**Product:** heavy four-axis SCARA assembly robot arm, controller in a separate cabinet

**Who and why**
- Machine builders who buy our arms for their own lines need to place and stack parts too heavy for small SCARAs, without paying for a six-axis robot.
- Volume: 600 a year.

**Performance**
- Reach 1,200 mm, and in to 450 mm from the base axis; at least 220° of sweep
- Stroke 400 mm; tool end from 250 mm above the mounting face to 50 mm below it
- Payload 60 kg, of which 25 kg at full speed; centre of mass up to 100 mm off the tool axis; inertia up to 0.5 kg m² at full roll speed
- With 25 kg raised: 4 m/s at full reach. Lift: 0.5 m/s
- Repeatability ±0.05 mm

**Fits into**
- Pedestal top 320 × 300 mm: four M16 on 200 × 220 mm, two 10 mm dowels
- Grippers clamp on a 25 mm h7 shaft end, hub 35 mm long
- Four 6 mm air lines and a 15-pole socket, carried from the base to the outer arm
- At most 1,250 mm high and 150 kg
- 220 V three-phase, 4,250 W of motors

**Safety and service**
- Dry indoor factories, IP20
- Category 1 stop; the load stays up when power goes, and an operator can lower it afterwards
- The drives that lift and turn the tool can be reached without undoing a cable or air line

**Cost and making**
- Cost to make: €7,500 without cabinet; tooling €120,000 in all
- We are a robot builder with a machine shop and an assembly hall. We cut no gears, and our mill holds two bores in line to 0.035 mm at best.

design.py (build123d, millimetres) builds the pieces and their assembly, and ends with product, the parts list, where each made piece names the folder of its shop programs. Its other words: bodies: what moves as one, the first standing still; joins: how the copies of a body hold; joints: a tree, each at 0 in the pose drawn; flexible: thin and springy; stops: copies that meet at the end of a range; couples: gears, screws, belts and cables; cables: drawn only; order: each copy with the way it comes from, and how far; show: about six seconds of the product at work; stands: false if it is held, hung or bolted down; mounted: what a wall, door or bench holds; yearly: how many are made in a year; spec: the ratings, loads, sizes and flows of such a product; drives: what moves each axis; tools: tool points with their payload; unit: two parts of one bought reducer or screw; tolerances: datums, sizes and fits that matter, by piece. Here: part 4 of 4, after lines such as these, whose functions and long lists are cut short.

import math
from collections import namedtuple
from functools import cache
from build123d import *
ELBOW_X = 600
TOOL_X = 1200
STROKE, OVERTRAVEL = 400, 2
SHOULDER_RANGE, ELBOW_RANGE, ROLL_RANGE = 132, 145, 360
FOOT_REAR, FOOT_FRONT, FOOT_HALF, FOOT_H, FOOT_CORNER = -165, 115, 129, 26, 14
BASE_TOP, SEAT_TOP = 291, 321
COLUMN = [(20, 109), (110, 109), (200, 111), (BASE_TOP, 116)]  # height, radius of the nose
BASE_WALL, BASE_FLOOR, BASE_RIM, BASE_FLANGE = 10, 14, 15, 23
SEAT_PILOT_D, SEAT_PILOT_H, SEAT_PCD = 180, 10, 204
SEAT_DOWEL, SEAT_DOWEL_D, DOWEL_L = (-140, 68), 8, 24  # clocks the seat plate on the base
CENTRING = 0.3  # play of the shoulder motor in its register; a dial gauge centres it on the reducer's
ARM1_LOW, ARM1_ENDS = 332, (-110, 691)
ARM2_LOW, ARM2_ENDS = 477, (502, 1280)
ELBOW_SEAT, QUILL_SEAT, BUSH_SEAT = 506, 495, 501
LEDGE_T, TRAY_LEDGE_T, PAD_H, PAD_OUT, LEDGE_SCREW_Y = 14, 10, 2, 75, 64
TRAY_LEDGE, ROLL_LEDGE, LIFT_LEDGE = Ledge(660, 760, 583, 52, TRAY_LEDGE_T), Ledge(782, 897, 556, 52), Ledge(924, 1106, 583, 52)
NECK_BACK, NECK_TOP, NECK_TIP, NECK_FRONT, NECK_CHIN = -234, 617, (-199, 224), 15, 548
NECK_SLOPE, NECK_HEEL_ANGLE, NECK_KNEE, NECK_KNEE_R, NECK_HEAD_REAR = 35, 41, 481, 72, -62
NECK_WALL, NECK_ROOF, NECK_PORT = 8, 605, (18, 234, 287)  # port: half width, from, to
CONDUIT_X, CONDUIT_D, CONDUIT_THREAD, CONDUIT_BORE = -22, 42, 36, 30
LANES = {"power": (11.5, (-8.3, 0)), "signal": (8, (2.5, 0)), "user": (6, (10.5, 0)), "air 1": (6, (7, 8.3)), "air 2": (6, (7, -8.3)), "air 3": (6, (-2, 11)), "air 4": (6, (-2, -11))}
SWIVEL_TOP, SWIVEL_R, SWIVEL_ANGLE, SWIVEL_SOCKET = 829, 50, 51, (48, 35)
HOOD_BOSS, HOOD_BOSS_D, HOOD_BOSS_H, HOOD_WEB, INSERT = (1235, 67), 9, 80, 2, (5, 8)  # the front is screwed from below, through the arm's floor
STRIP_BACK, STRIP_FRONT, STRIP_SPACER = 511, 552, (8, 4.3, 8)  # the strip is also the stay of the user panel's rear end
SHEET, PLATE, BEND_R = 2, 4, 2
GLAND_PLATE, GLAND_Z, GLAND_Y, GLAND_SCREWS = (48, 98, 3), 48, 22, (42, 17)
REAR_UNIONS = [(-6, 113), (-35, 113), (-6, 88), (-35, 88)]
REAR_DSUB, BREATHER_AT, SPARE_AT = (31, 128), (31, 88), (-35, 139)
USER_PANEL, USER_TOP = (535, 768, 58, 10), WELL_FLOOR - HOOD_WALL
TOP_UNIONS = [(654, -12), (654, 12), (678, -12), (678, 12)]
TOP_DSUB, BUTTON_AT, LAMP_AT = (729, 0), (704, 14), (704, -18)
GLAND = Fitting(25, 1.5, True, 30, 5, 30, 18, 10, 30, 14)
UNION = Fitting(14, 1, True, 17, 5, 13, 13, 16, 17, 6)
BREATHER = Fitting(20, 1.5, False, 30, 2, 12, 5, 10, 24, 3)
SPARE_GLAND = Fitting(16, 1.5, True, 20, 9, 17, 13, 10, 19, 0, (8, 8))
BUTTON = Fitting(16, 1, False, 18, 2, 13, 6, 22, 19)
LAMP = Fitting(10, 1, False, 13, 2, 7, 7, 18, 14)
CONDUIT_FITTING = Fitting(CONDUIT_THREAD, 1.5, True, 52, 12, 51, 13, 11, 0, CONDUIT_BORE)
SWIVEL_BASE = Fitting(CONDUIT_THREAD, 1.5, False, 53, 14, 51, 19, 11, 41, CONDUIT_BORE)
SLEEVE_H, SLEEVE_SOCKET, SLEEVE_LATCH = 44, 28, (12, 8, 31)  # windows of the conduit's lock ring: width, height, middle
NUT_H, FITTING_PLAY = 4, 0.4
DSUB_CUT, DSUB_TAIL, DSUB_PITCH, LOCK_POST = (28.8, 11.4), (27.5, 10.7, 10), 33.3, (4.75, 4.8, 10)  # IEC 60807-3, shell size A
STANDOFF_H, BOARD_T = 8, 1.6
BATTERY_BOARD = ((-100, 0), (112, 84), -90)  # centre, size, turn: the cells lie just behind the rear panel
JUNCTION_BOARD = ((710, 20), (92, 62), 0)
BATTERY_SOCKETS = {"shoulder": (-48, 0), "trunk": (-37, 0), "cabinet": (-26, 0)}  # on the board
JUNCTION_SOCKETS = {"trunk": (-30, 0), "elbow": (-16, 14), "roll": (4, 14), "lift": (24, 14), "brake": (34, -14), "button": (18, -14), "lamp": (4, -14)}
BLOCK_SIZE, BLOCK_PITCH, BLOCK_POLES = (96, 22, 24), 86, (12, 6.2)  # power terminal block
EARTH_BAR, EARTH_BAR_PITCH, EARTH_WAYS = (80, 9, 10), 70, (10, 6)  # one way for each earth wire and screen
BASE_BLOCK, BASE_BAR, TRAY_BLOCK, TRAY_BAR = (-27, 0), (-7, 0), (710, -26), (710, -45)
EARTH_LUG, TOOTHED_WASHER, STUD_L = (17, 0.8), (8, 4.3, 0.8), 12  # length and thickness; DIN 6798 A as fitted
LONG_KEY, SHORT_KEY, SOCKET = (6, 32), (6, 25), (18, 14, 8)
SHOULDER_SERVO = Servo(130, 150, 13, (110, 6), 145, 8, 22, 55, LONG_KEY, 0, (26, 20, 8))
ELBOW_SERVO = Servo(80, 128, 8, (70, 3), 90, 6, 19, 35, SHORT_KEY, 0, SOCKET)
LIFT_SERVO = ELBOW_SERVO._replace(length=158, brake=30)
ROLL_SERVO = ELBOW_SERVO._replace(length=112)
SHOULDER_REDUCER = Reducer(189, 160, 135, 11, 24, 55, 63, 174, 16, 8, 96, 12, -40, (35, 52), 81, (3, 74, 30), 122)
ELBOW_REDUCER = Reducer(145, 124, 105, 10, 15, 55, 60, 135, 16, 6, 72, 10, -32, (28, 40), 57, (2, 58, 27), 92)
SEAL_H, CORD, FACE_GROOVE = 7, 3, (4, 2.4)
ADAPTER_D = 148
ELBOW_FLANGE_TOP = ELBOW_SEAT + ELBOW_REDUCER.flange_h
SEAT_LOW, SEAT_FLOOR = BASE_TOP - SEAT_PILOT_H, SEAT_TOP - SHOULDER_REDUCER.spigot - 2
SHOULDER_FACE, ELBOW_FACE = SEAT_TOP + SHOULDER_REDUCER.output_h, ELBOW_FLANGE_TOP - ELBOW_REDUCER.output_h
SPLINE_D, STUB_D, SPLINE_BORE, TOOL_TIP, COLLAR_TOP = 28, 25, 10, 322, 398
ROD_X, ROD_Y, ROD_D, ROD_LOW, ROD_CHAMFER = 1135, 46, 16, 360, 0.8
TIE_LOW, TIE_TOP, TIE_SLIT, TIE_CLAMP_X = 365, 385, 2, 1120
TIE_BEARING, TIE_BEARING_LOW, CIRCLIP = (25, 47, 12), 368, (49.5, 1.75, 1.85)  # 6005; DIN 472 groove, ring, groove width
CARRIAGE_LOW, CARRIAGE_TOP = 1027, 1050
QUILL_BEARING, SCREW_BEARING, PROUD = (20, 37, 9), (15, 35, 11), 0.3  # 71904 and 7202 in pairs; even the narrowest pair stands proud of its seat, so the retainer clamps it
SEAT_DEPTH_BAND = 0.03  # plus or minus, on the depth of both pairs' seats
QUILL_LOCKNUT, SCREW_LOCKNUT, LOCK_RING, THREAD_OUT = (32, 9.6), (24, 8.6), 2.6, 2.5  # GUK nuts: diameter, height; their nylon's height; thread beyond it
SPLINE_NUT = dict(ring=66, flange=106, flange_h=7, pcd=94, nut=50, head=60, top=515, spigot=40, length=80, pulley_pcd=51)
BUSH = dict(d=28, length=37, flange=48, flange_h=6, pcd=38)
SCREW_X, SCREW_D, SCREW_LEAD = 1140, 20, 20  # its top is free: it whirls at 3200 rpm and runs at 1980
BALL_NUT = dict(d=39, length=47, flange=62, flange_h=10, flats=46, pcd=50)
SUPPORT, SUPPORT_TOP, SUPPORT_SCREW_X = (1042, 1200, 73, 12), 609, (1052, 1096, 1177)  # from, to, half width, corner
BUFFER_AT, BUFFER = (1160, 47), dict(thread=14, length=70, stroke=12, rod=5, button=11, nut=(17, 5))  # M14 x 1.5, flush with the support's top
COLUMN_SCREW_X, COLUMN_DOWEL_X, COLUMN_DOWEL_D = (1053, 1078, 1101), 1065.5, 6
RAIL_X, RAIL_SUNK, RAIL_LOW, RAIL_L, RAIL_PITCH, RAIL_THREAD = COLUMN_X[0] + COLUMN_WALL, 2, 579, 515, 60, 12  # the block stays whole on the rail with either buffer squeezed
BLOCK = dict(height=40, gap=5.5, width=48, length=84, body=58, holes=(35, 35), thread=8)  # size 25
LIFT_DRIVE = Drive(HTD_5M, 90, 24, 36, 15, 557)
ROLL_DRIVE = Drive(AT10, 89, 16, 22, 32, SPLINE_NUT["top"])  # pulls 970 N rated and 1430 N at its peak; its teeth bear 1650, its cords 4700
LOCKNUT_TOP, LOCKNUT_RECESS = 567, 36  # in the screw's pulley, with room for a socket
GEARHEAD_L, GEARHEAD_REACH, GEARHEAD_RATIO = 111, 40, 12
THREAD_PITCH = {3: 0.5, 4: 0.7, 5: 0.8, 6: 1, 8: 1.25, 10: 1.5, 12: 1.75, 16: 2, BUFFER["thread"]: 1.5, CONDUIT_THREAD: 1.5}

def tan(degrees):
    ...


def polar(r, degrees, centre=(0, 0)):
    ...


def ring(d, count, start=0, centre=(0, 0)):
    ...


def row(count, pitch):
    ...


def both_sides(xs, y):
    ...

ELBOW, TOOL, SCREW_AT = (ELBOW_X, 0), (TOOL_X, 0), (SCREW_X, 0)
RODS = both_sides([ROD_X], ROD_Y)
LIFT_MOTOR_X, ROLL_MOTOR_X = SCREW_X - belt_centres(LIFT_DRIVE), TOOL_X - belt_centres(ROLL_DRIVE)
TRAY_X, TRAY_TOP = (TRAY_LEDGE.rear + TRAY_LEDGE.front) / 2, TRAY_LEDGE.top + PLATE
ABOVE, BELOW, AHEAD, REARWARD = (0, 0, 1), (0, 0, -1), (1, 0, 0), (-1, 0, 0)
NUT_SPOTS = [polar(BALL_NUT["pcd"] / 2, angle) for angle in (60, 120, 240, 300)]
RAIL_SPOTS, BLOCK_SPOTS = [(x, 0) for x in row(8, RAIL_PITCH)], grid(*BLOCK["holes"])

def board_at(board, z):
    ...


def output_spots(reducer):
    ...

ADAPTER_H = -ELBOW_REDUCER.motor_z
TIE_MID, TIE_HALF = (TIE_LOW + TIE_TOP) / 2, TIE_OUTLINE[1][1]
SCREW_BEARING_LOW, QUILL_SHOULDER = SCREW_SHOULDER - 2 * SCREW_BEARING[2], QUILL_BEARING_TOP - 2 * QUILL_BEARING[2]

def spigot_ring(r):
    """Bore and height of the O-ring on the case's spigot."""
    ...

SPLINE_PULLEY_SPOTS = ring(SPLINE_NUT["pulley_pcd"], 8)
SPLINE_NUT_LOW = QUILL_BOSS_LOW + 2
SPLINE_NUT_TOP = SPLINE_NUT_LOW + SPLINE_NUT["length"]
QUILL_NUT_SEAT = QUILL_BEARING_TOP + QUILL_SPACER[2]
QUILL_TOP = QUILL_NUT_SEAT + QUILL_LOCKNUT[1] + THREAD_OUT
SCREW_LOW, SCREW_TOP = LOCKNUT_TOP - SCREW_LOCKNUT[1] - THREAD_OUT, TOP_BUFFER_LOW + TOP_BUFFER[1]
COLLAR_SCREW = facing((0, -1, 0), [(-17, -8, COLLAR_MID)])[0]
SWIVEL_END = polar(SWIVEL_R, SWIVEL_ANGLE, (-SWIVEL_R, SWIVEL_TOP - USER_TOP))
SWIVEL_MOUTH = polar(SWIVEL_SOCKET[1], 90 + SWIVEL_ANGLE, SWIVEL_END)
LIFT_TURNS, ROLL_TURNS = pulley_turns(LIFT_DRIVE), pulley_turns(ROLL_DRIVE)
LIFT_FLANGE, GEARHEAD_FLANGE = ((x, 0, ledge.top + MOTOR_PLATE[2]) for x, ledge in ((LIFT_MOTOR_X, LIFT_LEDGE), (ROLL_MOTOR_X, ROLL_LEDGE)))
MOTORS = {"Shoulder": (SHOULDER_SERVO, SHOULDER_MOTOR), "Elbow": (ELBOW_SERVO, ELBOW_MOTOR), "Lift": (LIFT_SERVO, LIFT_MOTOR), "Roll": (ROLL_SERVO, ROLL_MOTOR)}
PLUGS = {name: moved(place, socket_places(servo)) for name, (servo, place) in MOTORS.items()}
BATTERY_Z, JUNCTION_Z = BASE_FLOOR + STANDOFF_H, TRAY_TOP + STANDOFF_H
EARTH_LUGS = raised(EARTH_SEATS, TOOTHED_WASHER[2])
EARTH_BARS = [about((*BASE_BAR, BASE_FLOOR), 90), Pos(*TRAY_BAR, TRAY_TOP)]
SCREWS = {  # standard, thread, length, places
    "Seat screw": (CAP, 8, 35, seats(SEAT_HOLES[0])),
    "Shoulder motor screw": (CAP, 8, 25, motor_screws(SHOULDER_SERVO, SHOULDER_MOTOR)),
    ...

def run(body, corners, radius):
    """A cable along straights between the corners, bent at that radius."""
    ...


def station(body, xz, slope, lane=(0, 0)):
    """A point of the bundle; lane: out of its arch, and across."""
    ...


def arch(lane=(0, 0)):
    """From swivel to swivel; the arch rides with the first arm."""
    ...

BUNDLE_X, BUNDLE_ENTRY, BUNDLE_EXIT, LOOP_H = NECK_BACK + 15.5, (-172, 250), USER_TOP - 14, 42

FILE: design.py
def bundle(lane):
    """From the base's cable bay, up the gooseneck and over the arch, to under the user panel."""
    knee = NECK_KNEE - 15.5 * tan(45 - NECK_SLOPE / 2)
    corners = [BUNDLE_ENTRY, (BUNDLE_X, BUNDLE_ENTRY[1]), (BUNDLE_X, knee), polar(168, NECK_SLOPE, (BUNDLE_X, knee)), (CONDUIT_X, NECK_ROOF - 33), (CONDUIT_X, NECK_TOP + 10)]
    centre = run("base", [(x, 0, z) for x, z in corners[:5]], 46)[:-1] + run("base", [(x, 0, z) for x, z in corners[3:]], 34)[1:]
    neck = [station("base", (p[0], p[2]), math.degrees(math.atan2(w[2], w[0])), lane) for _, p, w in centre]
    bend = [station("swivel", (ELBOW_X + SWIVEL_END[0], USER_TOP + SWIVEL_END[1]), SWIVEL_ANGLE - 90, lane), station("swivel", (ELBOW_X, SWIVEL_TOP), -90, lane)]
    return neck + arch(lane) + bend + [station("second arm", (ELBOW_X, BUNDLE_EXIT), -90, lane)]


def trunk(name, start, rise_x, dip, end, finish):
    """A line from the base to the second arm. After its start it rises at rise_x into the bundle; it leaves that down to dip, and runs to its end."""
    d, lane = LANES[name]
    middle = bundle(lane)
    before, after = [*start, (rise_x, lane[1], BUNDLE_ENTRY[1] - lane[0]), middle[0][1]], [middle[-1][1], (ELBOW_X + lane[0], lane[1], dip), *end]
    return cable(d, finish, run("base", before, 3.3 * d)[:-1] + middle + run("second arm", after, 3.3 * d)[1:])


def cable(d, finish, through):
    return {"d": d, "finish": finish, "through": through}


def lead(body, d, corners, finish="black rubber"):
    return cable(d, finish, run(body, corners, 3.3 * d))


def from_plug(place, length, size=SOCKET):
    """Where a plug's lead leaves it, and a corner that far out."""
    return [tuple((place * Pos(size[0] / 2 + 7 + out, 0, size[2] + 6)).position) for out in (0, length)]


def from_lug(place, length):
    return [tuple((place * Pos(EARTH_LUG[0] + out, 0, 2.5)).position) for out in (0, length)]


def onto(spot, z, rise):
    """The last two corners of a lead that comes down on a terminal."""
    return [(*spot, z + rise), (*spot, z)]


def on_board(board, sockets, name):
    return tuple((board_at(board, 0) * Pos(*sockets[name])).position)[:2]


def battery_socket(name, rise):
    return onto(on_board(BATTERY_BOARD, BATTERY_SOCKETS, name), BATTERY_Z + BOARD_T, rise)


def junction_socket(name, rise):
    return onto(on_board(JUNCTION_BOARD, JUNCTION_SOCKETS, name), JUNCTION_Z + BOARD_T, rise)


def base_terminal(dy, rise):
    return onto((BASE_BLOCK[0], BASE_BLOCK[1] + dy), BASE_FLOOR + BLOCK_SIZE[2], rise)


def tray_terminal(dx, rise):
    return onto((TRAY_BLOCK[0] + dx, TRAY_BLOCK[1]), TRAY_TOP + BLOCK_SIZE[2], rise)


def earth_way(bar, way, rise):
    x, y, z = (bar * Pos(row(*EARTH_WAYS)[way], 0, EARTH_BAR[2])).position
    return onto((x, y), z, rise)


def earth_lead(body, corners):
    return lead(body, 3, corners, "yellow rubber")


def user_line(name, rear, top, tail, rise_x, loop_y, dip, finish):
    """From a fitting on the rear panel, through a service loop across the bay, to its mate on the user panel."""
    (y, z), lane_y = rear, LANES[name][1][1]
    start = [(FOOT_REAR - SHEET + tail, y, z), (rise_x, y, z), (rise_x, loop_y, z), (rise_x, loop_y, z + LOOP_H), (rise_x, lane_y, z + LOOP_H)]
    return trunk(name, start, rise_x, dip, [(*top, dip), (*top, USER_TOP - tail)], finish)


GLAND_MOUTH = FOOT_REAR - 2 * SHEET - GLAND.height
POWER, SIGNAL = "orange rubber", "green rubber"
# Rails, all from the controller's cabinet, which holds their fuses and each drive's overload trip:
#   220 V three-phase, one drive for each motor: shoulder 8.5 A (25 peak), elbow and lift 6 A (18), roll 4.5 A (13), and earth.
#     Right gland, base terminal block, shoulder motor; power trunk, tray terminal block, the other three motors.
#     The stop button and a loss of mains give a stop of category 1: each drive brakes at peak torque, on the energy that it wins back, within 43 degrees
#     at the shoulder and 38 at the elbow. A drive that is cut or trips drops its dynamic brake's relay, which shorts the windings through resistors.
#   24 V 1 A: brake output, release button, status lamp. Left gland, battery board, signal trunk, junction board.
#     At rest, or after 0.5 s, the stop circuit cuts the drives and opens the brake output's relay contact; a suppressor quenches the coil in about 25 ms.
#     The cabinet feeds the release button only while its dynamic brake shorts the lift's windings, so a freed load creeps down.
#     With the mains off, a 24 V 3.4 Ah battery in the cabinet feeds this rail and the encoders' while the button is pressed.
#   5 V 0.6 A and four RS-485 pairs: the encoders, the same way. 3.6 V from four lithium cells keeps their turn counts.
#   User lines: 15 cores from socket to socket, and four 6 mm air tubes from union to union.
# Each earth core and screen has a way of its own on the bar beside its terminal block. Leads run from the bars to the seat plate and both panels.
# Base, gooseneck and tray are bonded by screws in bare threads and by milled faces that are masked from the paint. No cable touches the first arm.
# The lines in the conduit are robot cable for 360 degrees of twist a metre: both joints together twist them 277 degrees over 0.9 m.
# The trunk is made up on the bench: its plugs pass the fittings end-on, one by one, before the slit inserts go round it.
# For the cells, both glands are slackened and the rear panel is drawn back along the cabinet's cables; its other lines have service loops.
# On the junction board the brake's plug has 2 poles, the button's 3, the lamp's 4 and an encoder's 5, so no lead fits a socket of another kind.
CABLES = [
    cable(CONDUIT_D, "black plastic", [station("neck swivel", (CONDUIT_X, NECK_TOP + SLEEVE_H - 20), 90), *arch(), station("swivel", (ELBOW_X + (SWIVEL_MOUTH[0] + SWIVEL_END[0]) / 2, USER_TOP + (SWIVEL_MOUTH[1] + SWIVEL_END[1]) / 2), SWIVEL_ANGLE - 90)]),
    lead("base", 13, [(GLAND_MOUTH, -GLAND_Y, GLAND_Z), (-138, -GLAND_Y, GLAND_Z), (-98, -52, 84), *base_terminal(-28, 46)], POWER),
    lead("base", 11, [(GLAND_MOUTH, GLAND_Y, GLAND_Z), (-113, GLAND_Y, GLAND_Z), battery_socket("cabinet", 0)[1]], SIGNAL),
    lead("base", 8, [*from_plug(PLUGS["Shoulder"][0], 44, SHOULDER_SERVO.socket), (-84, 50, 92), *base_terminal(28, 54)], POWER),
    lead("base", 5, [*from_plug(PLUGS["Shoulder"][1], 24), (-48, 70, 100), (-76, 62, 70), *battery_socket("shoulder", 46)], SIGNAL),
    earth_lead("base", [*base_terminal(-9, 14)[::-1], *earth_way(EARTH_BARS[0], 3, 28)]),
    earth_lead("base", [*from_lug(EARTH_LUGS[0], 16), (-132, -26, 258), (-90, -64, 236), (-90, -64, 110), (-30, -70, 60), *earth_way(EARTH_BARS[0], 0, 36)]),
    earth_lead("base", [*from_lug(EARTH_LUGS[2], 12), (-150, 36, 190), (-140, 65, 190), (-140, 65, 50), (-30, 70, 50), *earth_way(EARTH_BARS[0], 9, 26)]),
    trunk("power", [*base_terminal(0, 50)[::-1], (-86, 0, 125)], -86, 712, tray_terminal(-28, 101), POWER),
    trunk("signal", [*battery_socket("trunk", 70)[::-1], (-98, 0, 150)], -98, 726, junction_socket("trunk", 129), SIGNAL),
    user_line("user", REAR_DSUB, TOP_DSUB, DSUB_TAIL[2], -136, -56, 742, "grey rubber"),
    *(user_line(f"air {k + 1}", REAR_UNIONS[k], TOP_UNIONS[k ^ 1], UNION.tail, -128 + 7 * k, 58, 770 - 14 * (k // 2), "blue plastic") for k in range(4)),
    lead("second arm", 7, [*from_plug(PLUGS["Elbow"][0], 22), (662, 14, 660), *tray_terminal(-9, 49)], POWER),
    lead("second arm", 5, [*from_plug(PLUGS["Elbow"][1], 18), (656, 34, 668), *junction_socket("elbow", 71)], SIGNAL),
    lead("second arm", 7, [*from_plug(PLUGS["Roll"][0], 16), (765, -16, 700), *tray_terminal(9, 89)], POWER),
    lead("second arm", 5, [*from_plug(PLUGS["Roll"][1], 50), *junction_socket("roll", 170)], SIGNAL),
    lead("second arm", 7, [*from_plug(PLUGS["Lift"][0], 50), (880, -66, 690), (815, -66, 670), (775, -36, 660), *tray_terminal(28, 49)], POWER),

    lead("second arm", 4, [*(Vector(p) + Vector(0, 0, -5) for p in from_plug(PLUGS["Lift"][0], 35)), (885, -66, 676), (810, -66, 652), (770, -20, 640), *junction_socket("brake", 43)]),
    lead("second arm", 5, [*from_plug(PLUGS["Lift"][1], 50), (880, -66, 715), (810, -64, 690), (768, -6, 680), *junction_socket("lift", 83)], SIGNAL),
    lead("second arm", 4, [(*BUTTON_AT, USER_TOP - BUTTON.tail), (*BUTTON_AT, 730), *junction_socket("button", 70)]),
    lead("second arm", 3, [(*LAMP_AT, USER_TOP - LAMP.tail), (*LAMP_AT, 730), *junction_socket("lamp", 80)]),
    earth_lead("second arm", [*tray_terminal(-19, 14)[::-1], *earth_way(EARTH_BARS[1], 3, 28)]),
    earth_lead("second arm", [*from_lug(EARTH_LUGS[1], 15), (650, -44, 760), *earth_way(EARTH_BARS[1], 0, 100)]),
]


# ======== Product

PAINT, BRASS = "#e4e2e6 paint", 0.0085  # g per mm3
PLATED = [f"{piece} screw" for piece in ("Cap", "Cover", "Panel", "Gland plate", "Gooseneck cover", "Hood", "Strip head", "Stop", "Clamp")]  # those on the outside
QUILL_MOMENT = 185  # N m at the spline's nut: 98 MPa in the shaft


def side_force(stroke):
    """The most that the controller lets the swing put on the tool, in N, with the quill so far down."""
    return round(1000 * QUILL_MOMENT / ((SPLINE_NUT_LOW + SPLINE_NUT_TOP) / 2 - TOOL_TIP + stroke))


def made(folder, material, finish):
    return {"folder": folder, "material": material, "finish": finish}


def bought(name, material, finish, grams, *threads):
    return {"bought": name, "material": material, "finish": finish, "grams": grams, **({"threads": [t for group in threads for t in group]} if threads else {})}


def thread(d, z0, z1, spots=((0, 0),), male=False, pitch=None):
    return [{"male": male, "d": d, "pitch": pitch or THREAD_PITCH[d], "from": [x, y, z0], "to": [x, y, z1]} for x, y in spots]


def cross_thread(d, place, start, end):
    return [{"male": False, "d": d, "pitch": THREAD_PITCH[d], "from": list((place * Pos(0, 0, start)).position), "to": list((place * Pos(0, 0, end)).position)}]


def servo_pieces(axis, name, grams):
    servo = MOTORS[axis][0]
    return {
        f"{axis} motor": bought(name, "aluminium", "black paint", grams[0]),
        f"{axis} rotor": bought(name, "steel", "bright steel", grams[1], thread(6, servo.reach, servo.reach - 16)),
        f"{axis} encoder": bought(name, "PA6-GF30", "#a3231d plastic", grams[2]),
    }


def reducer_pieces(axis, r, name, grams):
    return {
        f"{axis} reducer case": bought(name, "alloy steel", "bright steel", grams[0]),
        f"{axis} reducer output": bought(name, "alloy steel", "grey steel", grams[1], thread(r.out_bolt, r.output_h, r.output_h - 2 * r.out_bolt, output_spots(r))),
        f"{axis} input gear": bought(name, "alloy steel", "bright steel", grams[2]),
        f"{axis} shaft seal": bought(f"radial shaft seal {r.seal[0]} x {r.seal[1]} x {SEAL_H}, FKM", "rubber FKM", "brown rubber", 12),
        f"{axis} case O-ring": {"bought": f"ORING {spigot_ring(r)[0]}x{CORD}", "material": "rubber NBR"},
        f"{axis} output O-ring": {"bought": f"ORING {r.face_ring}x{CORD}", "material": "rubber NBR"},
    }


def bearing_pieces(where, name, grams):
    return {f"{where} bearing inner": bought(name, "bearing steel", "ground steel", 0.3 * grams), f"{where} bearing outer": bought(name, "bearing steel", "ground steel", 0.7 * grams)}


def nut_grams(f):
    return round((math.sqrt(3) / 2 * f.nut**2 - math.pi / 4 * f.thread**2) * NUT_H * BRASS, 1)


def fitting_pieces(piece, nut, f, name, material, finish, grams):
    return {
        piece: bought(name, material, finish, grams, thread(f.thread, 0, -f.tail, male=True, pitch=f.pitch)),
        **({nut: bought(f"hex lock nut M{f.thread}x{f.pitch}", "brass", "nickel", nut_grams(f), thread(f.thread, 0, NUT_H, pitch=f.pitch))} if nut else {}),
    }


def pulley_name(drive, teeth, bore_d):
    return f"timing pulley {drive.belt.name}, {teeth} teeth, {drive.width} mm belt, bore {bore_d}"


def belt_name(drive):
    return f"timing belt {drive.belt.name}, {drive.belt.pitch} mm pitch, {drive.width} wide, endless, {drive.teeth * drive.belt.pitch} long, {drive.teeth} teeth"


def named(piece, *numbers):
    """Copies of a piece by number; all of them, for a screw with no number given."""
    return [f"{piece}-{k}" for k in numbers or range(1, len(SCREWS[piece][3]) + 1)]


def one(*pieces):
    return [f"{piece}-1" for piece in pieces]


def through(piece, first, last):
    return named(piece, *range(first, last + 1))


def put(what, way=None, travel=60, **more):
    return {"put": what, **({"from": list(way), "travel": travel} if way else {}), **more}


def driven(name, *numbers):
    """Screws go in along their own axes; those that share a direction make one step."""
    _, _, length, places = SCREWS[name]
    steps = {}
    for k in numbers or range(1, len(places) + 1):
        steps.setdefault(tuple(round(v, 4) + 0 for v in Plane(places[k - 1]).z_dir), []).append(f"{name}-{k}")
    return [put(names, way, length + 5) for way, names in steps.items()]


def sealed(name, number, ring_number):
    """A screw on its sealing ring."""
    screw = driven(name, number)
    return [{**screw[0], "put": named("Sealing ring", ring_number)}, *screw]


def group(name, steps, way, travel):
    return [{"group": name, "steps": steps}, put([f"@{name}"], way, travel)]


def bores(datums, *seats, faces=()):
    """Tolerances of a piece from its datums, its seats (diameter, a point on the axis, fit, zone of position) and its faces (a point, plus or minus)."""
    features = [{"at": list(at), "d": d, "size": fit, "position": zone, "ra": 1.6} for d, at, fit, zone in seats]
    return {"general": "ISO 2768-mK", "datums": [list(point) for point in datums], "features": features + [{"at": list(at), "place": band} for at, band in faces]}


def hinge(name, on, moves, at, limit=None, **more):
    return {"name": name, "type": "hinge", "on": on, "moves": moves, "at": list(at), "axis": [0, 0, 1], **({"range": [-limit, limit]} if limit else {}), **more}


LIFT_MOTOR_NAME = "AC servomotor, 80 frame, 220 V 1 kW, 3.2 N m, 9.6 N m peak, 3000 rpm, 23 bit absolute encoder with temperature sensor, with 24 V spring brake 4 N m"
GEARHEAD_NAME = f"planetary gearbox 80, two stages, {GEARHEAD_RATIO} to 1, 45 N m, 5 arcmin, output bearings for 2000 N radial"
SPLINE_NAME = "rotary ball spline 28, hollow shaft, nut in its own angular contact support bearing"
SCREW_NAME = f"ball screw and nut {SCREW_D} x {SCREW_LEAD}, ground, 11.1 kN, flange tapped M5"
RAIL_NAME = f"profile rail and carriage 25, standard, {RAIL_L} long, 26.5 kN, rail tapped from below"
BUFFER_NAME = f"hydraulic shock absorber M14x1.5, {BUFFER['stroke']} stroke, 31 J, self-compensating for 40 to 100 kg"
SWIVEL_NAME, SLEEVE_NAME = "swivel elbow for 42 mm conduit, M36x1.5", "straight swivel fitting for 42 mm conduit, M36x1.5"


def radial(turn):
    return (*polar(1, turn), 0)


def pulley_on(pulley, number):
    """A motor's pulley goes against the shaft's shoulder, and is held by an end washer and a screw in the shaft's end."""
    return [put(one(pulley), BELOW, 50), put(named("End washer", number), BELOW, 20), *driven("Pulley screw, thread lock", number)]


def earthed(number, way):
    return [put(named("Toothed washer", number), way, 15), put(named("Earth terminal", number), way, 15)]


LIFT_UNIT = [  # built on the bench, where its carriage rests on the buffers
    put(one("Screw support")),
    put(named("Support dowel", 1, 2), ABOVE, 20),
    put(named("Lift bearing inner", 1) + named("Lift bearing outer", 1), ABOVE, 30),
    put(named("Lift bearing inner", 2) + named("Lift bearing outer", 2), ABOVE, 20),
    put(one("Bearing retainer"), ABOVE, 10),
    *driven("Retainer screw", 1, 2, 3, 4),
    *(put(named("Lower buffer", k) + named("Buffer plunger", k), ABOVE, 75) for k in (1, 2)),
    put(named("Buffer nut", 1, 2), BELOW, 50),
    put(one("Ball screw", "Ball nut"), ABOVE, 80),
    put(one("Pulley spacer"), BELOW, 50),
    put(one("Pulley key"), radial(LIFT_TURNS[1]), 10),
    put(one("Lift pulley"), BELOW, 45),
    put(one("Pulley locknut"), BELOW, 12),
    *group("column", [
        put(one("Lift column")),
        put(one("Lift rail", "Rail block"), AHEAD, 55),
        *driven("Rail screw"),
        put(one("Carriage"), AHEAD, 30),
        *driven("Carriage screw"),
        put(named("Quill bearing inner", 1) + named("Quill bearing outer", 1), ABOVE, 30),
        put(named("Quill bearing inner", 2) + named("Quill bearing outer", 2), ABOVE, 20),
        put(named("Bearing retainer", 2), ABOVE, 10),
        *driven("Retainer screw", 5, 6, 7, 8),
        put(named("Guide rod", 1, 2), BELOW, 20),
        *driven("Rod screw"),
    ], ABOVE, 280),
    *driven("Column screw"),
    *driven("Nut screw"),
    *group("top stop", [put(one("Stop disc")), put(one("Top buffer"), BELOW, 10)], ABOVE, 20),
    *driven("Stop disc screw"),
]
ORDER = [
    put(one("Base")),
    put(through("Standoff", 1, 4), ABOVE, 20),
    put(one("Battery board"), path=[[0, 0, 100], [-BATTERY_BOARD[0][0], 0, 100], [-BATTERY_BOARD[0][0], 0, 320]]),
    *driven("Board screw", 1, 2, 3, 4),
    put(one("Terminal block", "Earth bar"), ABOVE, 320),
    *driven("Block screw", 1, 2),
    *driven("Earth bar screw", 1, 2),
    put(one("Seat dowel"), ABOVE, 20),
    *group("shoulder drive", [
        put(one("Seat plate")),
        put(one("Shoulder shaft seal"), ABOVE, 40),
        *group("shoulder motor", [put(one("Shoulder motor", "Shoulder rotor", "Shoulder encoder")), put(one("Long key"), radial(90), 10)], BELOW, 70),
        *driven("Shoulder motor screw"),
        *sealed("Grease plug", 1, 3),
        *earthed(1, BELOW),
        *driven("Earth screw", 1),
        put(one("Shoulder power plug", "Encoder plug"), radial(90), 15),
    ], ABOVE, 180),
    *driven("Seat screw"),
    *group("shoulder reducer", [put(one("Shoulder reducer case", "Shoulder reducer output", "Shoulder input gear")), put(one("Shoulder case O-ring"), BELOW, 40)], ABOVE, 70),
    *driven("Shoulder case screw, thread lock"),
    *sealed("Gear screw, thread lock", 1, 1),
    *group("first arm", [
        put(one("First arm")),
        put(one("Shoulder output O-ring"), BELOW, 60),  # grease holds both in their grooves
        put(one("Elbow output O-ring"), ABOVE, 10),
        *group("peg", [put(one("Stop peg")), put(one("Peg buffer"), BELOW, 35)], BELOW, 20),
        *driven("Peg screw"),
        put(one("Elbow stop"), ABOVE, 15),
        *driven("Stop screw", 1, 2, 3, 4),
        put(named("Stop buffer", 1, 2), ABOVE, 15),
    ], ABOVE, 70),
    put(one("Shoulder ring"), ABOVE, 70),
    *driven("Shoulder arm screw, thread lock"),
    *sealed("Grease plug", 2, 4),
    *group("second arm", [
        put(one("Second arm")),
        put(named("Side stop", 1, 2), BELOW, 15),
        *driven("Stop screw", *range(5, 11)),
        *group("elbow reducer", [put(one("Elbow reducer case", "Elbow reducer output", "Elbow input gear")), put(one("Elbow case O-ring"), ABOVE, 40)], ABOVE, 180),
        *group("adapter", [put(one("Motor adapter")), put(one("Elbow shaft seal"), BELOW, 25)], ABOVE, 110),
        *driven("Elbow case screw, thread lock"),
        *group("elbow motor", [put(one("Elbow motor", "Elbow rotor", "Elbow encoder")), put(named("Motor key", 1), radial(90), 10)], ABOVE, 110),
        *driven("Elbow motor screw"),
        *sealed("Gear screw, thread lock", 2, 2),
        *sealed("Grease plug", 4, 6),
        put(named("Ball bush", 1, 2), ABOVE, 160),
        *driven("Bush screw, thread lock"),
        *group("spline", [put(one("Spline shaft", "Spline nut", "Spline bearing ring")), put(one("Shaft circlip"), ABOVE, 45)], ABOVE, 310),  # the shaft hangs on its circlip
        *driven("Spline ring screw"),
        put(one("Spline pulley"), ABOVE, 560),
        *driven("Spline pulley screw"),
        *group("roll drive", [
            put(named("Motor plate", 2)),
            *group("gearhead", [put(one("Gearhead housing", "Gearhead output", "Gearhead sun")), put(named("Long key", 2), radial(ROLL_TURNS[0]), 10)], ABOVE, 50),
            *driven("Flange screw", 5, 6, 7, 8),
            *pulley_on("Gearhead pulley", 2),
            *group("roll motor", [put(one("Roll motor", "Roll rotor", "Roll encoder")), put(named("Motor key", 3), radial(-135), 10)], ABOVE, 45),
            *driven("Roll motor screw"),
        ], ABOVE, 110),
        put(one("Roll belt"), in_place="threaded"),  # over the shaft's free end, then onto its pulleys while the plate is loose
        put(named("Tension bar", 2), ABOVE, 70),
        *driven("Bar screw", 3, 4),
        *driven("Tension screw", 3, 4),
        put(through("Plate washer", 5, 8), ABOVE, 10),
        *driven("Plate screw", 5, 6, 7, 8),
        *group("lift unit", LIFT_UNIT, ABOVE, 280),
        put(one("Quill spacer"), ABOVE, 20),
        put(one("Quill locknut"), ABOVE, 15),
        *driven("Support screw"),
        *group("lift drive", [
            put(named("Motor plate", 1)),
            *group("lift motor", [put(one("Lift motor", "Lift rotor", "Lift brake", "Lift encoder")), put(named("Motor key", 2), radial(LIFT_TURNS[0]), 10)], ABOVE, 45),
            *driven("Flange screw", 1, 2, 3, 4),
            *pulley_on("Lift motor pulley", 1),
        ], ABOVE, 80),
        put(one("Lift belt"), in_place="threaded"),  # through the front cap's window: between the rods, under the screw's end and up onto its pulley, while the plate is loose
        put(named("Tension bar", 1), ABOVE, 70),
        *driven("Bar screw", 1, 2),
        *driven("Tension screw", 1, 2),
        put(through("Plate washer", 1, 4), ABOVE, 10),
        *driven("Plate screw", 1, 2, 3, 4),
        put(one("Clamp collar"), BELOW, 85),
        *driven("Clamp screw", 3),
        *group("tie plate", [put(one("Tie plate")), put(one("Tie bearing inner", "Tie bearing outer"), ABOVE, 25), put(one("Circlip"), ABOVE, 10)], BELOW, 70),
        *driven("Clamp screw", 1, 2),
    ], ABOVE, 160),
    put(one("Elbow ring"), BELOW, 110),
    *driven("Elbow arm screw, thread lock"),
    *sealed("Grease plug", 3, 5),
    put(named("Power plug", 1) + named("Encoder plug", 2), radial(90), 7),
    put(named("Power plug", 2) + named("Encoder plug", 3), radial(-90), 7),
    put(named("Power plug", 3) + named("Encoder plug", 4), radial(-135), 7),
    *group("tray", [
        put(one("Junction tray")),
        put(through("Standoff", 5, 8), ABOVE, 20),
        put(one("Junction board"), ABOVE, 20),
        *driven("Board screw", 5, 6, 7, 8),
        put(named("Terminal block", 2) + named("Earth bar", 2), ABOVE, 30),
        *driven("Block screw", 3, 4),
        *driven("Earth bar screw", 3, 4),
    ], ABOVE, 60),
    put(named("Bracket leg", 1, 2), ABOVE, 60),
    *driven("Tray screw"),
    *group("user panel", [
        put(one("User panel")),
        put(named("Strip spacer", 1, 2), ABOVE, 10),
        put(one("Hood strip"), REARWARD, 25),
        *driven("Strip head screw"),
        put(through("Air union", 5, 8) + named("User socket", 2) + one("Brake button", "Status lamp"), ABOVE, 30),
        *group("swivel", [put(one("Swivel base", "Swivel elbow")), put(named("Cable insert", 2), BELOW, 15)], ABOVE, 30),
        put(through("Union nut", 5, 8) + one("Button nut", "Lamp nut", "Swivel nut"), BELOW, 25),
        put(named("Lock post", 3, 4), ABOVE, 15),
        put(named("Post nut", 3, 4), BELOW, 12),
        *earthed(2, BELOW),
        *driven("Earth screw", 2),
    ], ABOVE, 40),
    *driven("User panel screw"),
    put(through("Sheet nut", 5, 8), BELOW, 10),
    *driven("Strip screw"),
    put(one("Gooseneck"), REARWARD, 260),
    *driven("Gooseneck screw"),
    *group("conduit fitting", [put(one("Conduit fitting", "Conduit sleeve")), put(named("Cable insert", 1), BELOW, 15)], ABOVE, 20),
    *group("rear panel", [
        put(one("Rear panel")),
        put(one("Earth stud"), REARWARD, 15),
        *earthed(3, AHEAD),
        put(named("Sheet nut", 9), AHEAD, 15),
        *group("glands", [put(one("Gland plate")), put(named("Cable gland", 1, 2), REARWARD, 20), put(named("Gland nut", 1, 2), AHEAD, 15)], REARWARD, 20),
        *driven("Gland plate screw"),
        put(through("Sheet nut", 1, 4), AHEAD, 10),
        put(through("Air union", 1, 4) + one("User socket", "Breather", "Spare gland"), REARWARD, 25),
        put(through("Union nut", 1, 4) + one("Breather nut", "Spare gland nut"), AHEAD, 20),
        put(named("Lock post", 1, 2), REARWARD, 15),
        put(named("Post nut", 1, 2), AHEAD, 12),
    ], REARWARD, 90),
    *driven("Panel screw"),
    put(one("Gooseneck cover"), REARWARD, 60),
    *driven("Gooseneck cover screw"),
    put(named("Access cover", 1), ABOVE, 15),
    put(named("Access cover", 2), BELOW, 15),
    *driven("Cover screw"),
    *group("hood", [put(one("Hood")), put(named("Hood insert", 1, 2), BELOW, 12)], ABOVE, 500),  # its slot passes down over the conduit
    *driven("Hood screw"),
    *driven("Hood front screw"),
    put(named("End cap", 1, 3), REARWARD, 35),
    put(named("End cap", 2, 4), AHEAD, 35),
    *driven("Cap screw"),
]

product = {
    "name": "SCARA assembly robot arm",
    "yearly": 600,
    "pieces": {
        "Base": made("base", "cast iron", PAINT),
        "Seat plate": made("seat_plate", "aluminium 6061-T6", PAINT),
        "Gooseneck": made("gooseneck", "aluminium A356", PAINT),
        "Gooseneck cover": made("gooseneck_cover", "stainless steel 304", "stainless steel"),
        "Rear panel": made("rear_panel", "stainless steel 304", "stainless steel"),
        "Gland plate": made("gland_plate", "stainless steel 304", "stainless steel"),
        "First arm": made("first_arm", "aluminium A356", PAINT),  # the foundry heat-treats both arms to T6 before they are milled
        "Shoulder ring": made("shoulder_ring", "steel C45", "zinc steel"),
        "Elbow ring": made("elbow_ring", "steel C45", "zinc steel"),
        "Second arm": made("second_arm", "aluminium A356", PAINT),
        "Hood": made("hood", "ABS", "#e4e2e6 plastic"),  # its gate is under the rim, over a pocket in the arm
        "Hood strip": made("hood_strip", "galvanised steel DX51D", PAINT),
        "End cap": made("end_cap", "ABS", "#1746d2 plastic"),
        "Access cover": made("access_cover", "aluminium 5052-H32", PAINT),
        "Stop peg": made("stop_peg", "steel C45", "zinc steel"),
        "Peg buffer": made("peg_buffer", "TPU", "#c4c2c6 plastic"),
        "Elbow stop": made("elbow_stop", "steel C45", "zinc steel"),
        "Stop buffer": made("stop_buffer", "TPU", "#c4c2c6 plastic"),
        "Side stop": made("side_stop", "steel C45", "zinc steel"),
        "Motor adapter": made("motor_adapter", "aluminium 6061-T6", "aluminium"),
        "Motor plate": made("motor_plate", "mild steel S235", "zinc steel"),
        "Tension bar": made("tension_bar", "mild steel S235", "zinc steel"),
        "Screw support": made("screw_support", "aluminium 6061-T6", "aluminium"),
        "Lift column": made("lift_column", "aluminium 6063-T6", "aluminium"),
        "Bearing retainer": made("bearing_retainer", "mild steel S235", "zinc steel"),
        "Quill spacer": made("quill_spacer", "steel C45", "blackened steel"),
        "End washer": made("end_washer", "mild steel S235", "zinc steel"),
        "Pulley spacer": made("pulley_spacer", "steel C45", "blackened steel"),
        "Top buffer": made("top_buffer", "foam", "#d9c88f plastic"),
        "Stop disc": made("stop_disc", "mild steel S235", "zinc steel"),
        "Carriage": made("carriage", "aluminium 6061-T6", "aluminium"),
        "Guide rod": made("guide_rod", "hardened shaft steel", "ground steel"),
        "Tie plate": made("tie_plate", "aluminium 6061-T6", "anodised aluminium"),
        "Junction tray": made("junction_tray", "mild steel S235", "zinc steel"),
        "Bracket leg": made("bracket_leg", "galvanised steel DX51D", "zinc steel"),
        "User panel": made("user_panel", "aluminium 5052-H32", "anodised aluminium"),
        "Battery board": made("battery_board", "FR4", "green"),
        "Junction board": made("junction_board", "FR4", "green"),
        **servo_pieces("Shoulder", "AC servomotor, 130 frame, 220 V 1.5 kW, 4.8 N m, 14.4 N m peak, 3000 rpm, 23 bit absolute encoder with temperature sensor", (4700, 1700, 250)),
        **servo_pieces("Elbow", "AC servomotor, 80 frame, 220 V 1 kW, 3.2 N m, 9.6 N m peak, 3000 rpm, 23 bit absolute encoder with temperature sensor", (1950, 750, 120)),
        **servo_pieces("Lift", LIFT_MOTOR_NAME, (1950, 800, 120)),
        "Lift brake": bought(LIFT_MOTOR_NAME, "steel", "dark grey paint", 750),
        **servo_pieces("Roll", "AC servomotor, 80 frame, 220 V 750 W, 2.4 N m, 7.2 N m peak, 3000 rpm, 23 bit absolute encoder with temperature sensor", (1600, 600, 120)),
        **reducer_pieces("Shoulder", SHOULDER_REDUCER, "cycloidal reducer RV-80N, 81 to 1, 784 N m, 1960 N m peak, main bearings for a tilting moment of 2150 N m, 4300 N m momentary", (4300, 4700, 330)),
        **reducer_pieces("Elbow", ELBOW_REDUCER, "cycloidal reducer RV-20E, 57 to 1, 167 N m, 412 N m peak, main bearings for a tilting moment of 882 N m, 1764 N m momentary", (2000, 2550, 170)),
        "Long key": bought("parallel key DIN 6885 A 6 x 6 x 32", "steel C45", "bright steel", 9),
        "Motor key": bought("parallel key DIN 6885 A 6 x 6 x 25", "steel C45", "bright steel", 7),
        "Pulley key": bought("parallel key DIN 6885 A 5 x 5 x 12", "steel C45", "bright steel", 2),
        "Gearhead housing": bought(GEARHEAD_NAME, "steel", "grey steel", 1650, thread(6, -GEARHEAD_L, -GEARHEAD_L + 15, ring(ROLL_SERVO.pcd, 4))),
        "Gearhead output": bought(GEARHEAD_NAME, "alloy steel", "bright steel", 800, thread(6, GEARHEAD_REACH, GEARHEAD_REACH - 16)),
        "Gearhead sun": bought(GEARHEAD_NAME, "alloy steel", "bright steel", 150),
        "Lift motor pulley": bought(pulley_name(LIFT_DRIVE, LIFT_DRIVE.small, LIFT_SERVO.shaft), "steel", "blackened steel", 170),
        "Gearhead pulley": bought(pulley_name(ROLL_DRIVE, ROLL_DRIVE.small, ROLL_SERVO.shaft), "steel", "blackened steel", 420),
        "Lift pulley": bought(pulley_name(LIFT_DRIVE, LIFT_DRIVE.large, SCREW_BEARING[0]) + ", without flanges", "steel", "blackened steel", 250),
        "Spline pulley": bought(pulley_name(ROLL_DRIVE, ROLL_DRIVE.large, SPLINE_NUT["spigot"]), "aluminium", "anodised aluminium", 190),
        "Lift belt": bought(belt_name(LIFT_DRIVE), "rubber CR", "black rubber", 28),
        "Roll belt": bought(belt_name(ROLL_DRIVE) + ", steel cords", "TPU", "grey plastic", 170),
        "Ball screw": bought(SCREW_NAME, "bearing steel", "ground steel", 1200, thread(6, SCREW_TOP, SCREW_TOP - 15), thread(SCREW_BEARING[0], LOCKNUT_TOP + 2, SCREW_LOW, male=True, pitch=1)),
        "Ball nut": bought(SCREW_NAME, "bearing steel", "ground steel", 380, thread(5, BALL_NUT["flange_h"], 0, NUT_SPOTS)),
        "Lift rail": bought(RAIL_NAME, "bearing steel", "ground steel", 1700, thread(6, 0, RAIL_THREAD, RAIL_SPOTS)),
        "Rail block": bought(RAIL_NAME, "bearing steel", "ground steel", 510, thread(6, BLOCK["height"], BLOCK["height"] - BLOCK["thread"], BLOCK_SPOTS)),
        "Spline shaft": bought(SPLINE_NAME, "bearing steel", "ground steel", 2900, thread(QUILL_BEARING[0], QUILL_NUT_SEAT - 3, QUILL_TOP, male=True, pitch=1)),
        "Spline nut": bought(SPLINE_NAME, "bearing steel", "ground steel", 740, thread(4, SPLINE_NUT["top"], SPLINE_NUT["top"] - 10, SPLINE_PULLEY_SPOTS)),
        "Spline bearing ring": bought(SPLINE_NAME, "bearing steel", "ground steel", 600),
        "Ball bush": bought("flanged linear ball bearing LMF16UU", "bearing steel", "ground steel", 120),
        **bearing_pieces("Lift", "angular contact ball bearing 7202, 15 x 35 x 11, sealed", 45),
        **bearing_pieces("Quill", "angular contact ball bearing 71904, 20 x 37 x 9, sealed", 36),
        **bearing_pieces("Tie", "BEARING 6005", 80),
        "Pulley locknut": bought("self-locking bearing nut GUK M15x1, nylon insert", "steel", "zinc steel", 14, thread(SCREW_BEARING[0], 0, SCREW_LOCKNUT[1], pitch=1)),
        "Quill locknut": bought("self-locking bearing nut GUK M20x1, nylon insert", "steel", "zinc steel", 28, thread(QUILL_BEARING[0], 0, QUILL_LOCKNUT[1], pitch=1)),
        "Circlip": {**bought("bore circlip DIN 472 47 x 1.75, groove 49.5 x 1.85", "spring steel", "blackened steel", 7), "flexible": True},
        "Shaft circlip": {**bought("shaft circlip DIN 471 28 x 1.5, groove 26.6 x 1.6", "spring steel", "blackened steel", 3), "flexible": True},
        "Clamp collar": bought("slit clamp collar 25 x 45 with bearing shoulder", "stainless steel 304", "stainless steel", 115, cross_thread(5, COLLAR_SCREW, -8.75, -22)),
        "Lower buffer": bought(BUFFER_NAME, "steel", "blackened steel", 58, thread(BUFFER["thread"], 0, -BUFFER["length"], male=True)),
        "Buffer plunger": bought(BUFFER_NAME, "steel", "bright steel", 7),
        "Buffer nut": bought("thin hexagon nut M14x1.5, 17 across flats", "steel", "blackened steel", 4, thread(BUFFER["thread"], 0, BUFFER["nut"][1])),
        "Support dowel": {"bought": f"ISO2338 {COLUMN_DOWEL_D}x{DOWEL_L}"},
        "Seat dowel": {"bought": f"ISO2338 {SEAT_DOWEL_D}x{DOWEL_L}"},
        "Hood insert": {"bought": f"INSERT M4x{INSERT[1]}"},
        "Earth stud": {"bought": f"STUD M4x{STUD_L}"},
        "Toothed washer": bought("serrated lock washer DIN 6798 A M4", "stainless steel 304", "stainless steel", 0.2),
        "Sealing ring": bought("flat sealing ring DIN 7603 6 x 10 x 1, copper", "copper", "copper", 0.4),
        "Strip spacer": bought(f"aluminium round spacer M4 x {STRIP_SPACER[2]}, plain, outside {STRIP_SPACER[0]}", "aluminium", "aluminium", 0.8),
        "Plate washer": {"bought": "ISO7089 M6"},
        "Sheet nut": {"bought": "ISO10511 M4"},
        "Post nut": {"bought": "ISO4032 M3"},
        "Lock post": bought("D-sub lock post, M3 stud", "brass", "nickel", 1, thread(3, 0, -LOCK_POST[2], male=True)),
        "Shoulder power plug": bought("keyed motor plug, angled, 4 poles, 600 V 32 A", "PBT-GF30 V0", "black plastic", 30),
        "Power plug": bought("keyed motor plug, angled, 6 poles, 600 V 20 A", "PBT-GF30 V0", "black plastic", 18),
        "Encoder plug": bought("keyed encoder plug, angled, 7 poles", "PBT-GF30 V0", "black plastic", 14),
        "Standoff": bought("hexagon standoff M3 x 8, male and female", "brass", "nickel", 2, thread(3, 0, -6, male=True), thread(3, STANDOFF_H, STANDOFF_H - 6)),
        "Terminal block": bought("spring terminal block, 12 poles, 6.2 mm pitch, 800 V 32 A", "PA6 V0", "grey plastic", 95),
        "Earth bar": bought("earth terminal bar, 10 ways to 4 mm2, 63 A", "brass", "nickel", 46),
        "Earth terminal": bought("ring terminal M4, 2.5 mm2", "copper", "tin", 1),
        "User socket": bought("D-sub socket, 15 poles", "steel", "nickel", 10),
        **fitting_pieces("Cable gland", "Gland nut", GLAND, "cable gland M25 x 1.5, cable 9 to 14 mm, nylon", "PA6", "black plastic", 18),
        **fitting_pieces("Air union", "Union nut", UNION, "bulkhead push-in union for 6 mm tube, M14x1", "brass", "brass", 24),
        **fitting_pieces("Breather", "Breather nut", BREATHER, "breather vent M20x1.5", "stainless steel 304", "stainless steel", 25),
        **fitting_pieces("Spare gland", "Spare gland nut", SPARE_GLAND, "cable gland M16 x 1.5 with blanking plug", "brass", "nickel", 25),
        **fitting_pieces("Brake button", "Button nut", BUTTON, "push button 16 mm, momentary, 24 V 2 A", "stainless steel 304", "stainless steel", 16),
        **fitting_pieces("Status lamp", "Lamp nut", LAMP, "LED pilot lamp 10 mm, green, 24 V 15 mA", "brass", "#35d04a plastic", 9),
        **fitting_pieces("Conduit fitting", None, CONDUIT_FITTING, SLEEVE_NAME, "PA6", "black plastic", 20),
        "Conduit sleeve": bought(SLEEVE_NAME, "PA6", "black plastic", 32),
        **fitting_pieces("Swivel base", "Swivel nut", SWIVEL_BASE, SWIVEL_NAME, "PA6", "black plastic", 30),
        "Cable insert": bought("multiple cable grommet for M36, 7 holes, cord grip", "rubber NBR", "black rubber", 5),
        "Swivel elbow": bought(SWIVEL_NAME, "PA6", "black plastic", 55),
        **{name: {"bought": f"{standard} M{d}x{length}", **({"finish": "zinc steel"} if name in PLATED else {})} for name, (standard, d, length, _) in SCREWS.items()},
    },
    "bodies": {
        "base": one("Base"),
        "shoulder rotor": one("Shoulder rotor", "Long key", "Shoulder input gear", "Gear screw, thread lock", "Sealing ring"),
        "first arm": [
            *one("First arm", "Shoulder reducer output", "Shoulder output O-ring", "Elbow reducer output", "Elbow output O-ring", "Shoulder ring", "Elbow ring", "Stop peg", "Peg buffer", "Peg screw", "Elbow stop"),
            *named("End cap", 1, 2), *through("Cap screw", 1, 8), *named("Access cover", 1, 2), *named("Cover screw"), *named("Stop buffer", 1, 2), *through("Stop screw", 1, 4),
            *named("Shoulder arm screw, thread lock"), *named("Elbow arm screw, thread lock"), *named("Grease plug", 2, 3), *named("Sealing ring", 4, 5),
        ],
        "second arm": [
            *one("Second arm", "Hood", "Elbow reducer case", "Elbow case O-ring", "Elbow shaft seal", "Motor adapter", "Elbow motor", "Elbow encoder", "Lift motor", "Lift brake", "Lift encoder"),
            *one("Roll motor", "Roll encoder", "Gearhead housing", "Lift belt", "Roll belt", "Screw support", "Lift column", "Lift rail", "Bearing retainer", "Spline bearing ring", "Junction tray", "Junction board"),
            *one("User panel", "Brake button", "Button nut", "Status lamp", "Lamp nut", "Swivel base", "Swivel nut", "Hood strip"), "Grease plug-4", "Sealing ring-6", *through("Sheet nut", 5, 8), *through("Plate washer", 1, 8),
            *(copy for piece in ("Side stop", "Motor plate", "Tension bar", "Support dowel", "Lift bearing outer", "Lower buffer", "Buffer plunger", "Buffer nut", "Ball bush", "Bracket leg", "Hood insert", "Strip spacer") for copy in named(piece, 1, 2)),
            *(copy for piece in ("Terminal block", "Earth bar", "Toothed washer", "Earth terminal", "Earth screw", "User socket", "Cable insert") for copy in named(piece, 2)),
            *(copy for piece in ("End cap", "Block screw", "Earth bar screw", "Lock post", "Post nut") for copy in named(piece, 3, 4)),
            *(copy for piece in ("Standoff", "Board screw", "Air union", "Union nut") for copy in through(piece, 5, 8)),
            *through("Stop screw", 5, 10), *through("Power plug", 1, 3), *through("Encoder plug", 2, 4), *through("Cap screw", 9, 16), *through("Retainer screw", 1, 4),
            *named("Elbow case screw, thread lock"), *named("Bush screw, thread lock"),
            *(copy for piece in ("Elbow motor", "Roll motor", "Flange", "Plate", "Bar", "Tension", "Support", "Column", "Rail", "Spline ring", "Tray", "Strip", "Strip head", "User panel", "Hood", "Hood front") for copy in named(f"{piece} screw")),
        ],
        "elbow rotor": [*one("Elbow rotor", "Motor key", "Elbow input gear"), "Gear screw, thread lock-2", "Sealing ring-2"],
        "neck swivel": one("Conduit sleeve"),
        "swivel": one("Swivel elbow"),
        "carriage": [
            *one("Carriage", "Rail block", "Ball nut", "Tie plate", "Tie bearing outer", "Circlip"), "Bearing retainer-2", *named("Guide rod", 1, 2), *named("Quill bearing outer", 1, 2),
            *through("Retainer screw", 5, 8), *named("Carriage screw"), *named("Nut screw"), *named("Rod screw"), *named("Clamp screw", 1, 2),
        ],
        "lift screw": [*one("Ball screw", "Lift pulley", "Pulley key", "Pulley spacer", "Pulley locknut", "Top buffer", "Stop disc", "Stop disc screw"), *named("Lift bearing inner", 1, 2)],
        "lift rotor": [*one("Lift rotor", "Lift motor pulley", "End washer", "Pulley screw, thread lock"), "Motor key-2"],
        "quill": [*one("Spline shaft", "Shaft circlip", "Quill spacer", "Quill locknut", "Clamp collar", "Tie bearing inner"), "Clamp screw-3", *named("Quill bearing inner", 1, 2)],
        "spline nut": [*one("Spline nut", "Spline pulley"), *named("Spline pulley screw")],
        "gearhead output": [*one("Gearhead output", "Gearhead pulley"), "Long key-2", "End washer-2", "Pulley screw, thread lock-2"],
        "roll rotor": [*one("Roll rotor", "Gearhead sun"), "Motor key-3"],
    },
    "joins": [
        ["Shoulder shaft seal-1", "Seat plate-1", "press"],  # both seals are 0.3 oversize as sold, and drawn as fitted
        ["Elbow shaft seal-1", "Motor adapter-1", "press"],
        *([insert, base, "press"] for insert, base in zip(named("Cable insert", 1, 2), one("Conduit fitting", "Swivel base"))),  # a clamping ring squeezes each onto its lines
        ["Peg buffer-1", "Stop peg-1", "glue"],
        ["Top buffer-1", "Stop disc-1", "glue"],
        *([pad, "Elbow stop-1", "glue"] for pad in named("Stop buffer", 1, 2)),
        *([dowel, "Screw support-1", "press"] for dowel in named("Support dowel", 1, 2)),  # m6 in H7, standing on a step
        ["Seat dowel-1", "Base-1", "press"],
        ["Earth stud-1", "Rear panel-1", "press"],
        *([insert, "Hood-1", "press"] for insert in named("Hood insert", 1, 2)),  # set with heat
        *([rod, "Tie plate-1", "clamp"] for rod in named("Guide rod", 1, 2)),
        ["Clamp collar-1", "Spline shaft-1", "clamp"],
        ["Shaft circlip-1", "Spline shaft-1", "clamp"],
        ["Tie bearing inner-1", "Spline shaft-1", "press"],  # k5 seat, drawn at its nominal size
        ["Shoulder power plug-1", "Shoulder motor-1", "press"],  # the plugs latch
        *([plug, part, "press"] for plug, part in zip(named("Power plug", 1, 2, 3), one("Elbow motor", "Lift brake", "Roll motor"))),
        *([f"Encoder plug-{k}", f"{axis} encoder-1", "press"] for k, axis in enumerate(MOTORS, 1)),
    ],
    "joints": [
        hinge("shoulder", "base", "first arm", (0, 0, ARM1_LOW), SHOULDER_RANGE),  # the controller's; the peg's sleeve meets the seat plate just beyond, and its core at 135.5, before the arm can reach the gooseneck
        hinge("elbow", "first arm", "second arm", (*ELBOW, ARM2_LOW), ELBOW_RANGE),  # the controller's; a side stop lies flat on its pad 0.3 degrees on, and meets steel at 147.5
        {"name": "lift", "type": "slide", "on": "second arm", "moves": "carriage", "at": [*TOOL, QUILL_SEAT], "axis": [0, 0, 1], "range": [-STROKE - OVERTRAVEL, OVERTRAVEL]},
        hinge("roll", "carriage", "quill", (*TOOL, TIE_TOP), ROLL_RANGE),
        hinge("shoulder rotor", "base", "shoulder rotor", (0, 0, BASE_TOP)),
        hinge("elbow rotor", "second arm", "elbow rotor", (*ELBOW, ELBOW_FLANGE_TOP)),
        hinge("lift screw", "second arm", "lift screw", (*SCREW_AT, SUPPORT_TOP)),
        hinge("lift rotor", "second arm", "lift rotor", LIFT_FLANGE),
        hinge("spline nut", "second arm", "spline nut", (*TOOL, QUILL_SEAT)),
        hinge("gearhead output", "second arm", "gearhead output", GEARHEAD_FLANGE),
        hinge("roll rotor", "second arm", "roll rotor", (ROLL_MOTOR_X, 0, GEARHEAD_FLANGE[2] + GEARHEAD_L)),
        hinge("swivel", "second arm", "swivel", (*ELBOW, SWIVEL_TOP), ELBOW_RANGE, slack=True),  # turns freely: the conduit keeps it facing the gooseneck
        hinge("neck swivel", "base", "neck swivel", (CONDUIT_X, 0, NECK_TOP), SHOULDER_RANGE, slack=True),  # likewise, facing the elbow
    ],
    "stops": [
        {"joint": "lift", "at": OVERTRAVEL, "between": ["Ball nut-1", "Top buffer-1"]},
        {"joint": "lift", "at": -STROKE - OVERTRAVEL, "between": ["Carriage-1", "Buffer plunger-1"]},
    ],
    "couples": [
        {"follows": "shoulder rotor", "drive": "shoulder", "ratio": SHOULDER_REDUCER.ratio, "between": one("Shoulder input gear", "Shoulder reducer output"), "unit": True},
        {"follows": "elbow rotor", "drive": "elbow", "ratio": -ELBOW_REDUCER.ratio, "between": one("Elbow input gear", "Elbow reducer output"), "unit": True},
        {"follows": "lift screw", "drive": "lift", "ratio": -360 / SCREW_LEAD, "between": one("Ball screw", "Ball nut"), "unit": True},
        {"follows": "lift rotor", "drive": "lift screw", "between": one("Lift motor pulley", "Lift pulley"), "belt": "Lift belt-1"},
        {"follows": "spline nut", "drive": "roll", "ratio": 1, "between": one("Spline nut", "Spline shaft"), "unit": True},
        {"follows": "gearhead output", "drive": "spline nut", "between": one("Gearhead pulley", "Spline pulley"), "belt": "Roll belt-1"},
        {"follows": "roll rotor", "drive": "gearhead output", "ratio": GEARHEAD_RATIO, "between": one("Gearhead sun", "Gearhead output"), "unit": True},
    ],
    # Motor torque times ratio, less losses; the controller caps the peaks of elbow, lift and roll for their gearing and belts.
    # The speeds hold up to the rated 25 kg. The controller is told the payload: at 60 kg it runs the arms at 60% of them, or 40% when both swing at once, and the lift
    # at 4 m/s2. With the swing, and the load 100 off the quill, that tilts the shoulder with 1920 N m of its 2150. The peak force is for an emergency stop.
    # It slows the arms as the quill goes down, to side_force(): 985 N raised, 475 N at half stroke and 315 N at full stroke.
    # It also slows them toward their limits, so that the dynamic brakes alone (300 and 140 N m) leave no more than the stops' buffers take.
    "drives": [
        {"joint": "shoulder", "by": one("Shoulder motor", "Shoulder rotor"), "rated": 310, "peak": 900, "speed": 220},
        {"joint": "elbow", "by": one("Elbow motor", "Elbow rotor"), "rated": 145, "peak": 410, "speed": 315},
        {"joint": "lift", "by": one("Lift motor", "Lift rotor"), "rated": 1300, "peak": 2400, "speed": 660, "brake": True},
        {"joint": "roll", "by": one("Roll motor", "Roll rotor"), "rated": 34, "peak": 50, "speed": 1000},
    ],
    "tools": [{"on": "Spline shaft-1", "at": [*TOOL, TOOL_TIP], "payload_kg": 60}],
    "cables": CABLES,
    "order": ORDER,
    "show": [
        {"move": {"shoulder": -50, "elbow": -60, "swivel": 60, "neck swivel": -48}, "seconds": 1.1},
        {"move": {"lift": -280}, "seconds": 0.6},
        {"move": {"lift": 0}, "seconds": 0.6},
        {"move": {"shoulder": 85, "elbow": -95, "swivel": 95, "neck swivel": 83, "roll": 180}, "seconds": 1.5},
        {"move": {"lift": -280, "roll": 270}, "seconds": 0.6},
        {"move": {"lift": 0}, "seconds": 0.6},
        {"move": {"shoulder": 0, "elbow": 0, "swivel": 0, "neck swivel": 0, "roll": 0}, "seconds": 1.1},
    ],

    "tolerances": {
        "Base": bores([(FOOT_FRONT - 20, 0, 0)], (SEAT_PILOT_D, (0, 0, BASE_TOP - 5), "H8", 0.06), (SEAT_DOWEL_D, (*SEAT_DOWEL, BASE_TOP - 5), "H7", 0.05)),
        "Seat plate": bores(  # an input gear rides on its motor's shaft: the reducers ask for H7 registers, concentric within about 0.03; here the motor is centred by gauge instead
            [(COLUMN[-1][1] - 5, 0, SEAT_TOP), (SHOULDER_REDUCER.case / 2, 0, SEAT_TOP - 5)],
            (SHOULDER_REDUCER.case, (0, 0, SEAT_TOP - 5), "H7", 0.04),
            (SHOULDER_SERVO.spigot[0] + CENTRING, (0, 0, SEAT_LOW + 3), "H8", 0.1),
            (SHOULDER_REDUCER.seal[1], (0, 0, SEAT_FLOOR - SEAL_H / 2), "H8", 0.05),
            (SEAT_DOWEL_D, (*SEAT_DOWEL, BASE_TOP + 5), "H7", 0.05),
        ),
        "Motor adapter": bores(
            [(ADAPTER_D / 2 - 2, 0, 0), (ELBOW_REDUCER.case / 2, 0, 5)],
            (ELBOW_REDUCER.case, (0, 0, 5), "H7", 0.03),
            (ELBOW_SERVO.spigot[0], (0, 0, ADAPTER_H - 2), "H7", 0.03),
            (ELBOW_REDUCER.seal[1], (0, 0, ELBOW_REDUCER.spigot + 1 + SEAL_H / 2), "H8", 0.05),
        ),
        "First arm": bores([(25, 0, SHOULDER_FACE)], (SHOULDER_REDUCER.output, (0, 0, SHOULDER_FACE - 3), "H8", 0.1), (ELBOW_REDUCER.output, (*ELBOW, ELBOW_FACE + 2), "H8", 0.1)),
        "Second arm": bores(
            [(ELBOW_X + 73, 0, ELBOW_SEAT)],
            (ELBOW_REDUCER.case, (*ELBOW, ELBOW_SEAT - 10), "H8", 0.1),
            (SPLINE_NUT["ring"], (*TOOL, QUILL_SEAT - 10), "H7", 0.06),
            *((BUSH["d"], (*rod, BUSH_SEAT - 10), "H7", 0.055) for rod in RODS),
            faces=[((TOOL_X + 40, 0, QUILL_SEAT), 0.05), *(((x, y, LIFT_LEDGE.top), 0.05) for x, y in both_sides([SUPPORT_SCREW_X[0] + 20], LEDGE_SCREW_Y))],
        ),
        "Screw support": bores(
            [(SCREW_X + 40, 60, SUPPORT_TOP)],
            (SCREW_BEARING[1], (*SCREW_AT, SUPPORT_TOP - 10), "H7", 0.05),
            faces=[((SCREW_X + SCREW_BEARING[1] / 2 - 1, 0, SCREW_BEARING_LOW), SEAT_DEPTH_BAND)],
        ),
        "Carriage": bores(
            [(TOOL_X - 30, 0, CARRIAGE_TOP)],
            (QUILL_BEARING[1], (*TOOL, CARRIAGE_TOP - 10), "H7", 0.05),
            faces=[((TOOL_X + QUILL_BEARING[1] / 2 - 1, 0, QUILL_SHOULDER), SEAT_DEPTH_BAND)],
        ),
        "Tie plate": bores([(TOOL_X - 35, 0, TIE_TOP)], (TIE_BEARING[1], (*TOOL, TIE_BEARING_LOW + 5), "H7", 0.05), *((ROD_D, (*rod, TIE_MID), "H7", 0.04) for rod in RODS)),
        "together": [["Lift column", "Screw support"]],
    },
    "stands": False,  # bolted to a pedestal: at full stroke the tool's tip is below the foot
    "mounted": ["Base-1"],
    "spec": {
        "grams": 120000, "size": [1524, 258, 1103], "volts": 220, "watts": 4250, "ip": 20,
        "loads": [{"on": "Spline shaft-1", "newtons": side_force(0), "way": [0, 1, 0], "at": [*TOOL, TOOL_TIP]}],
    },
}
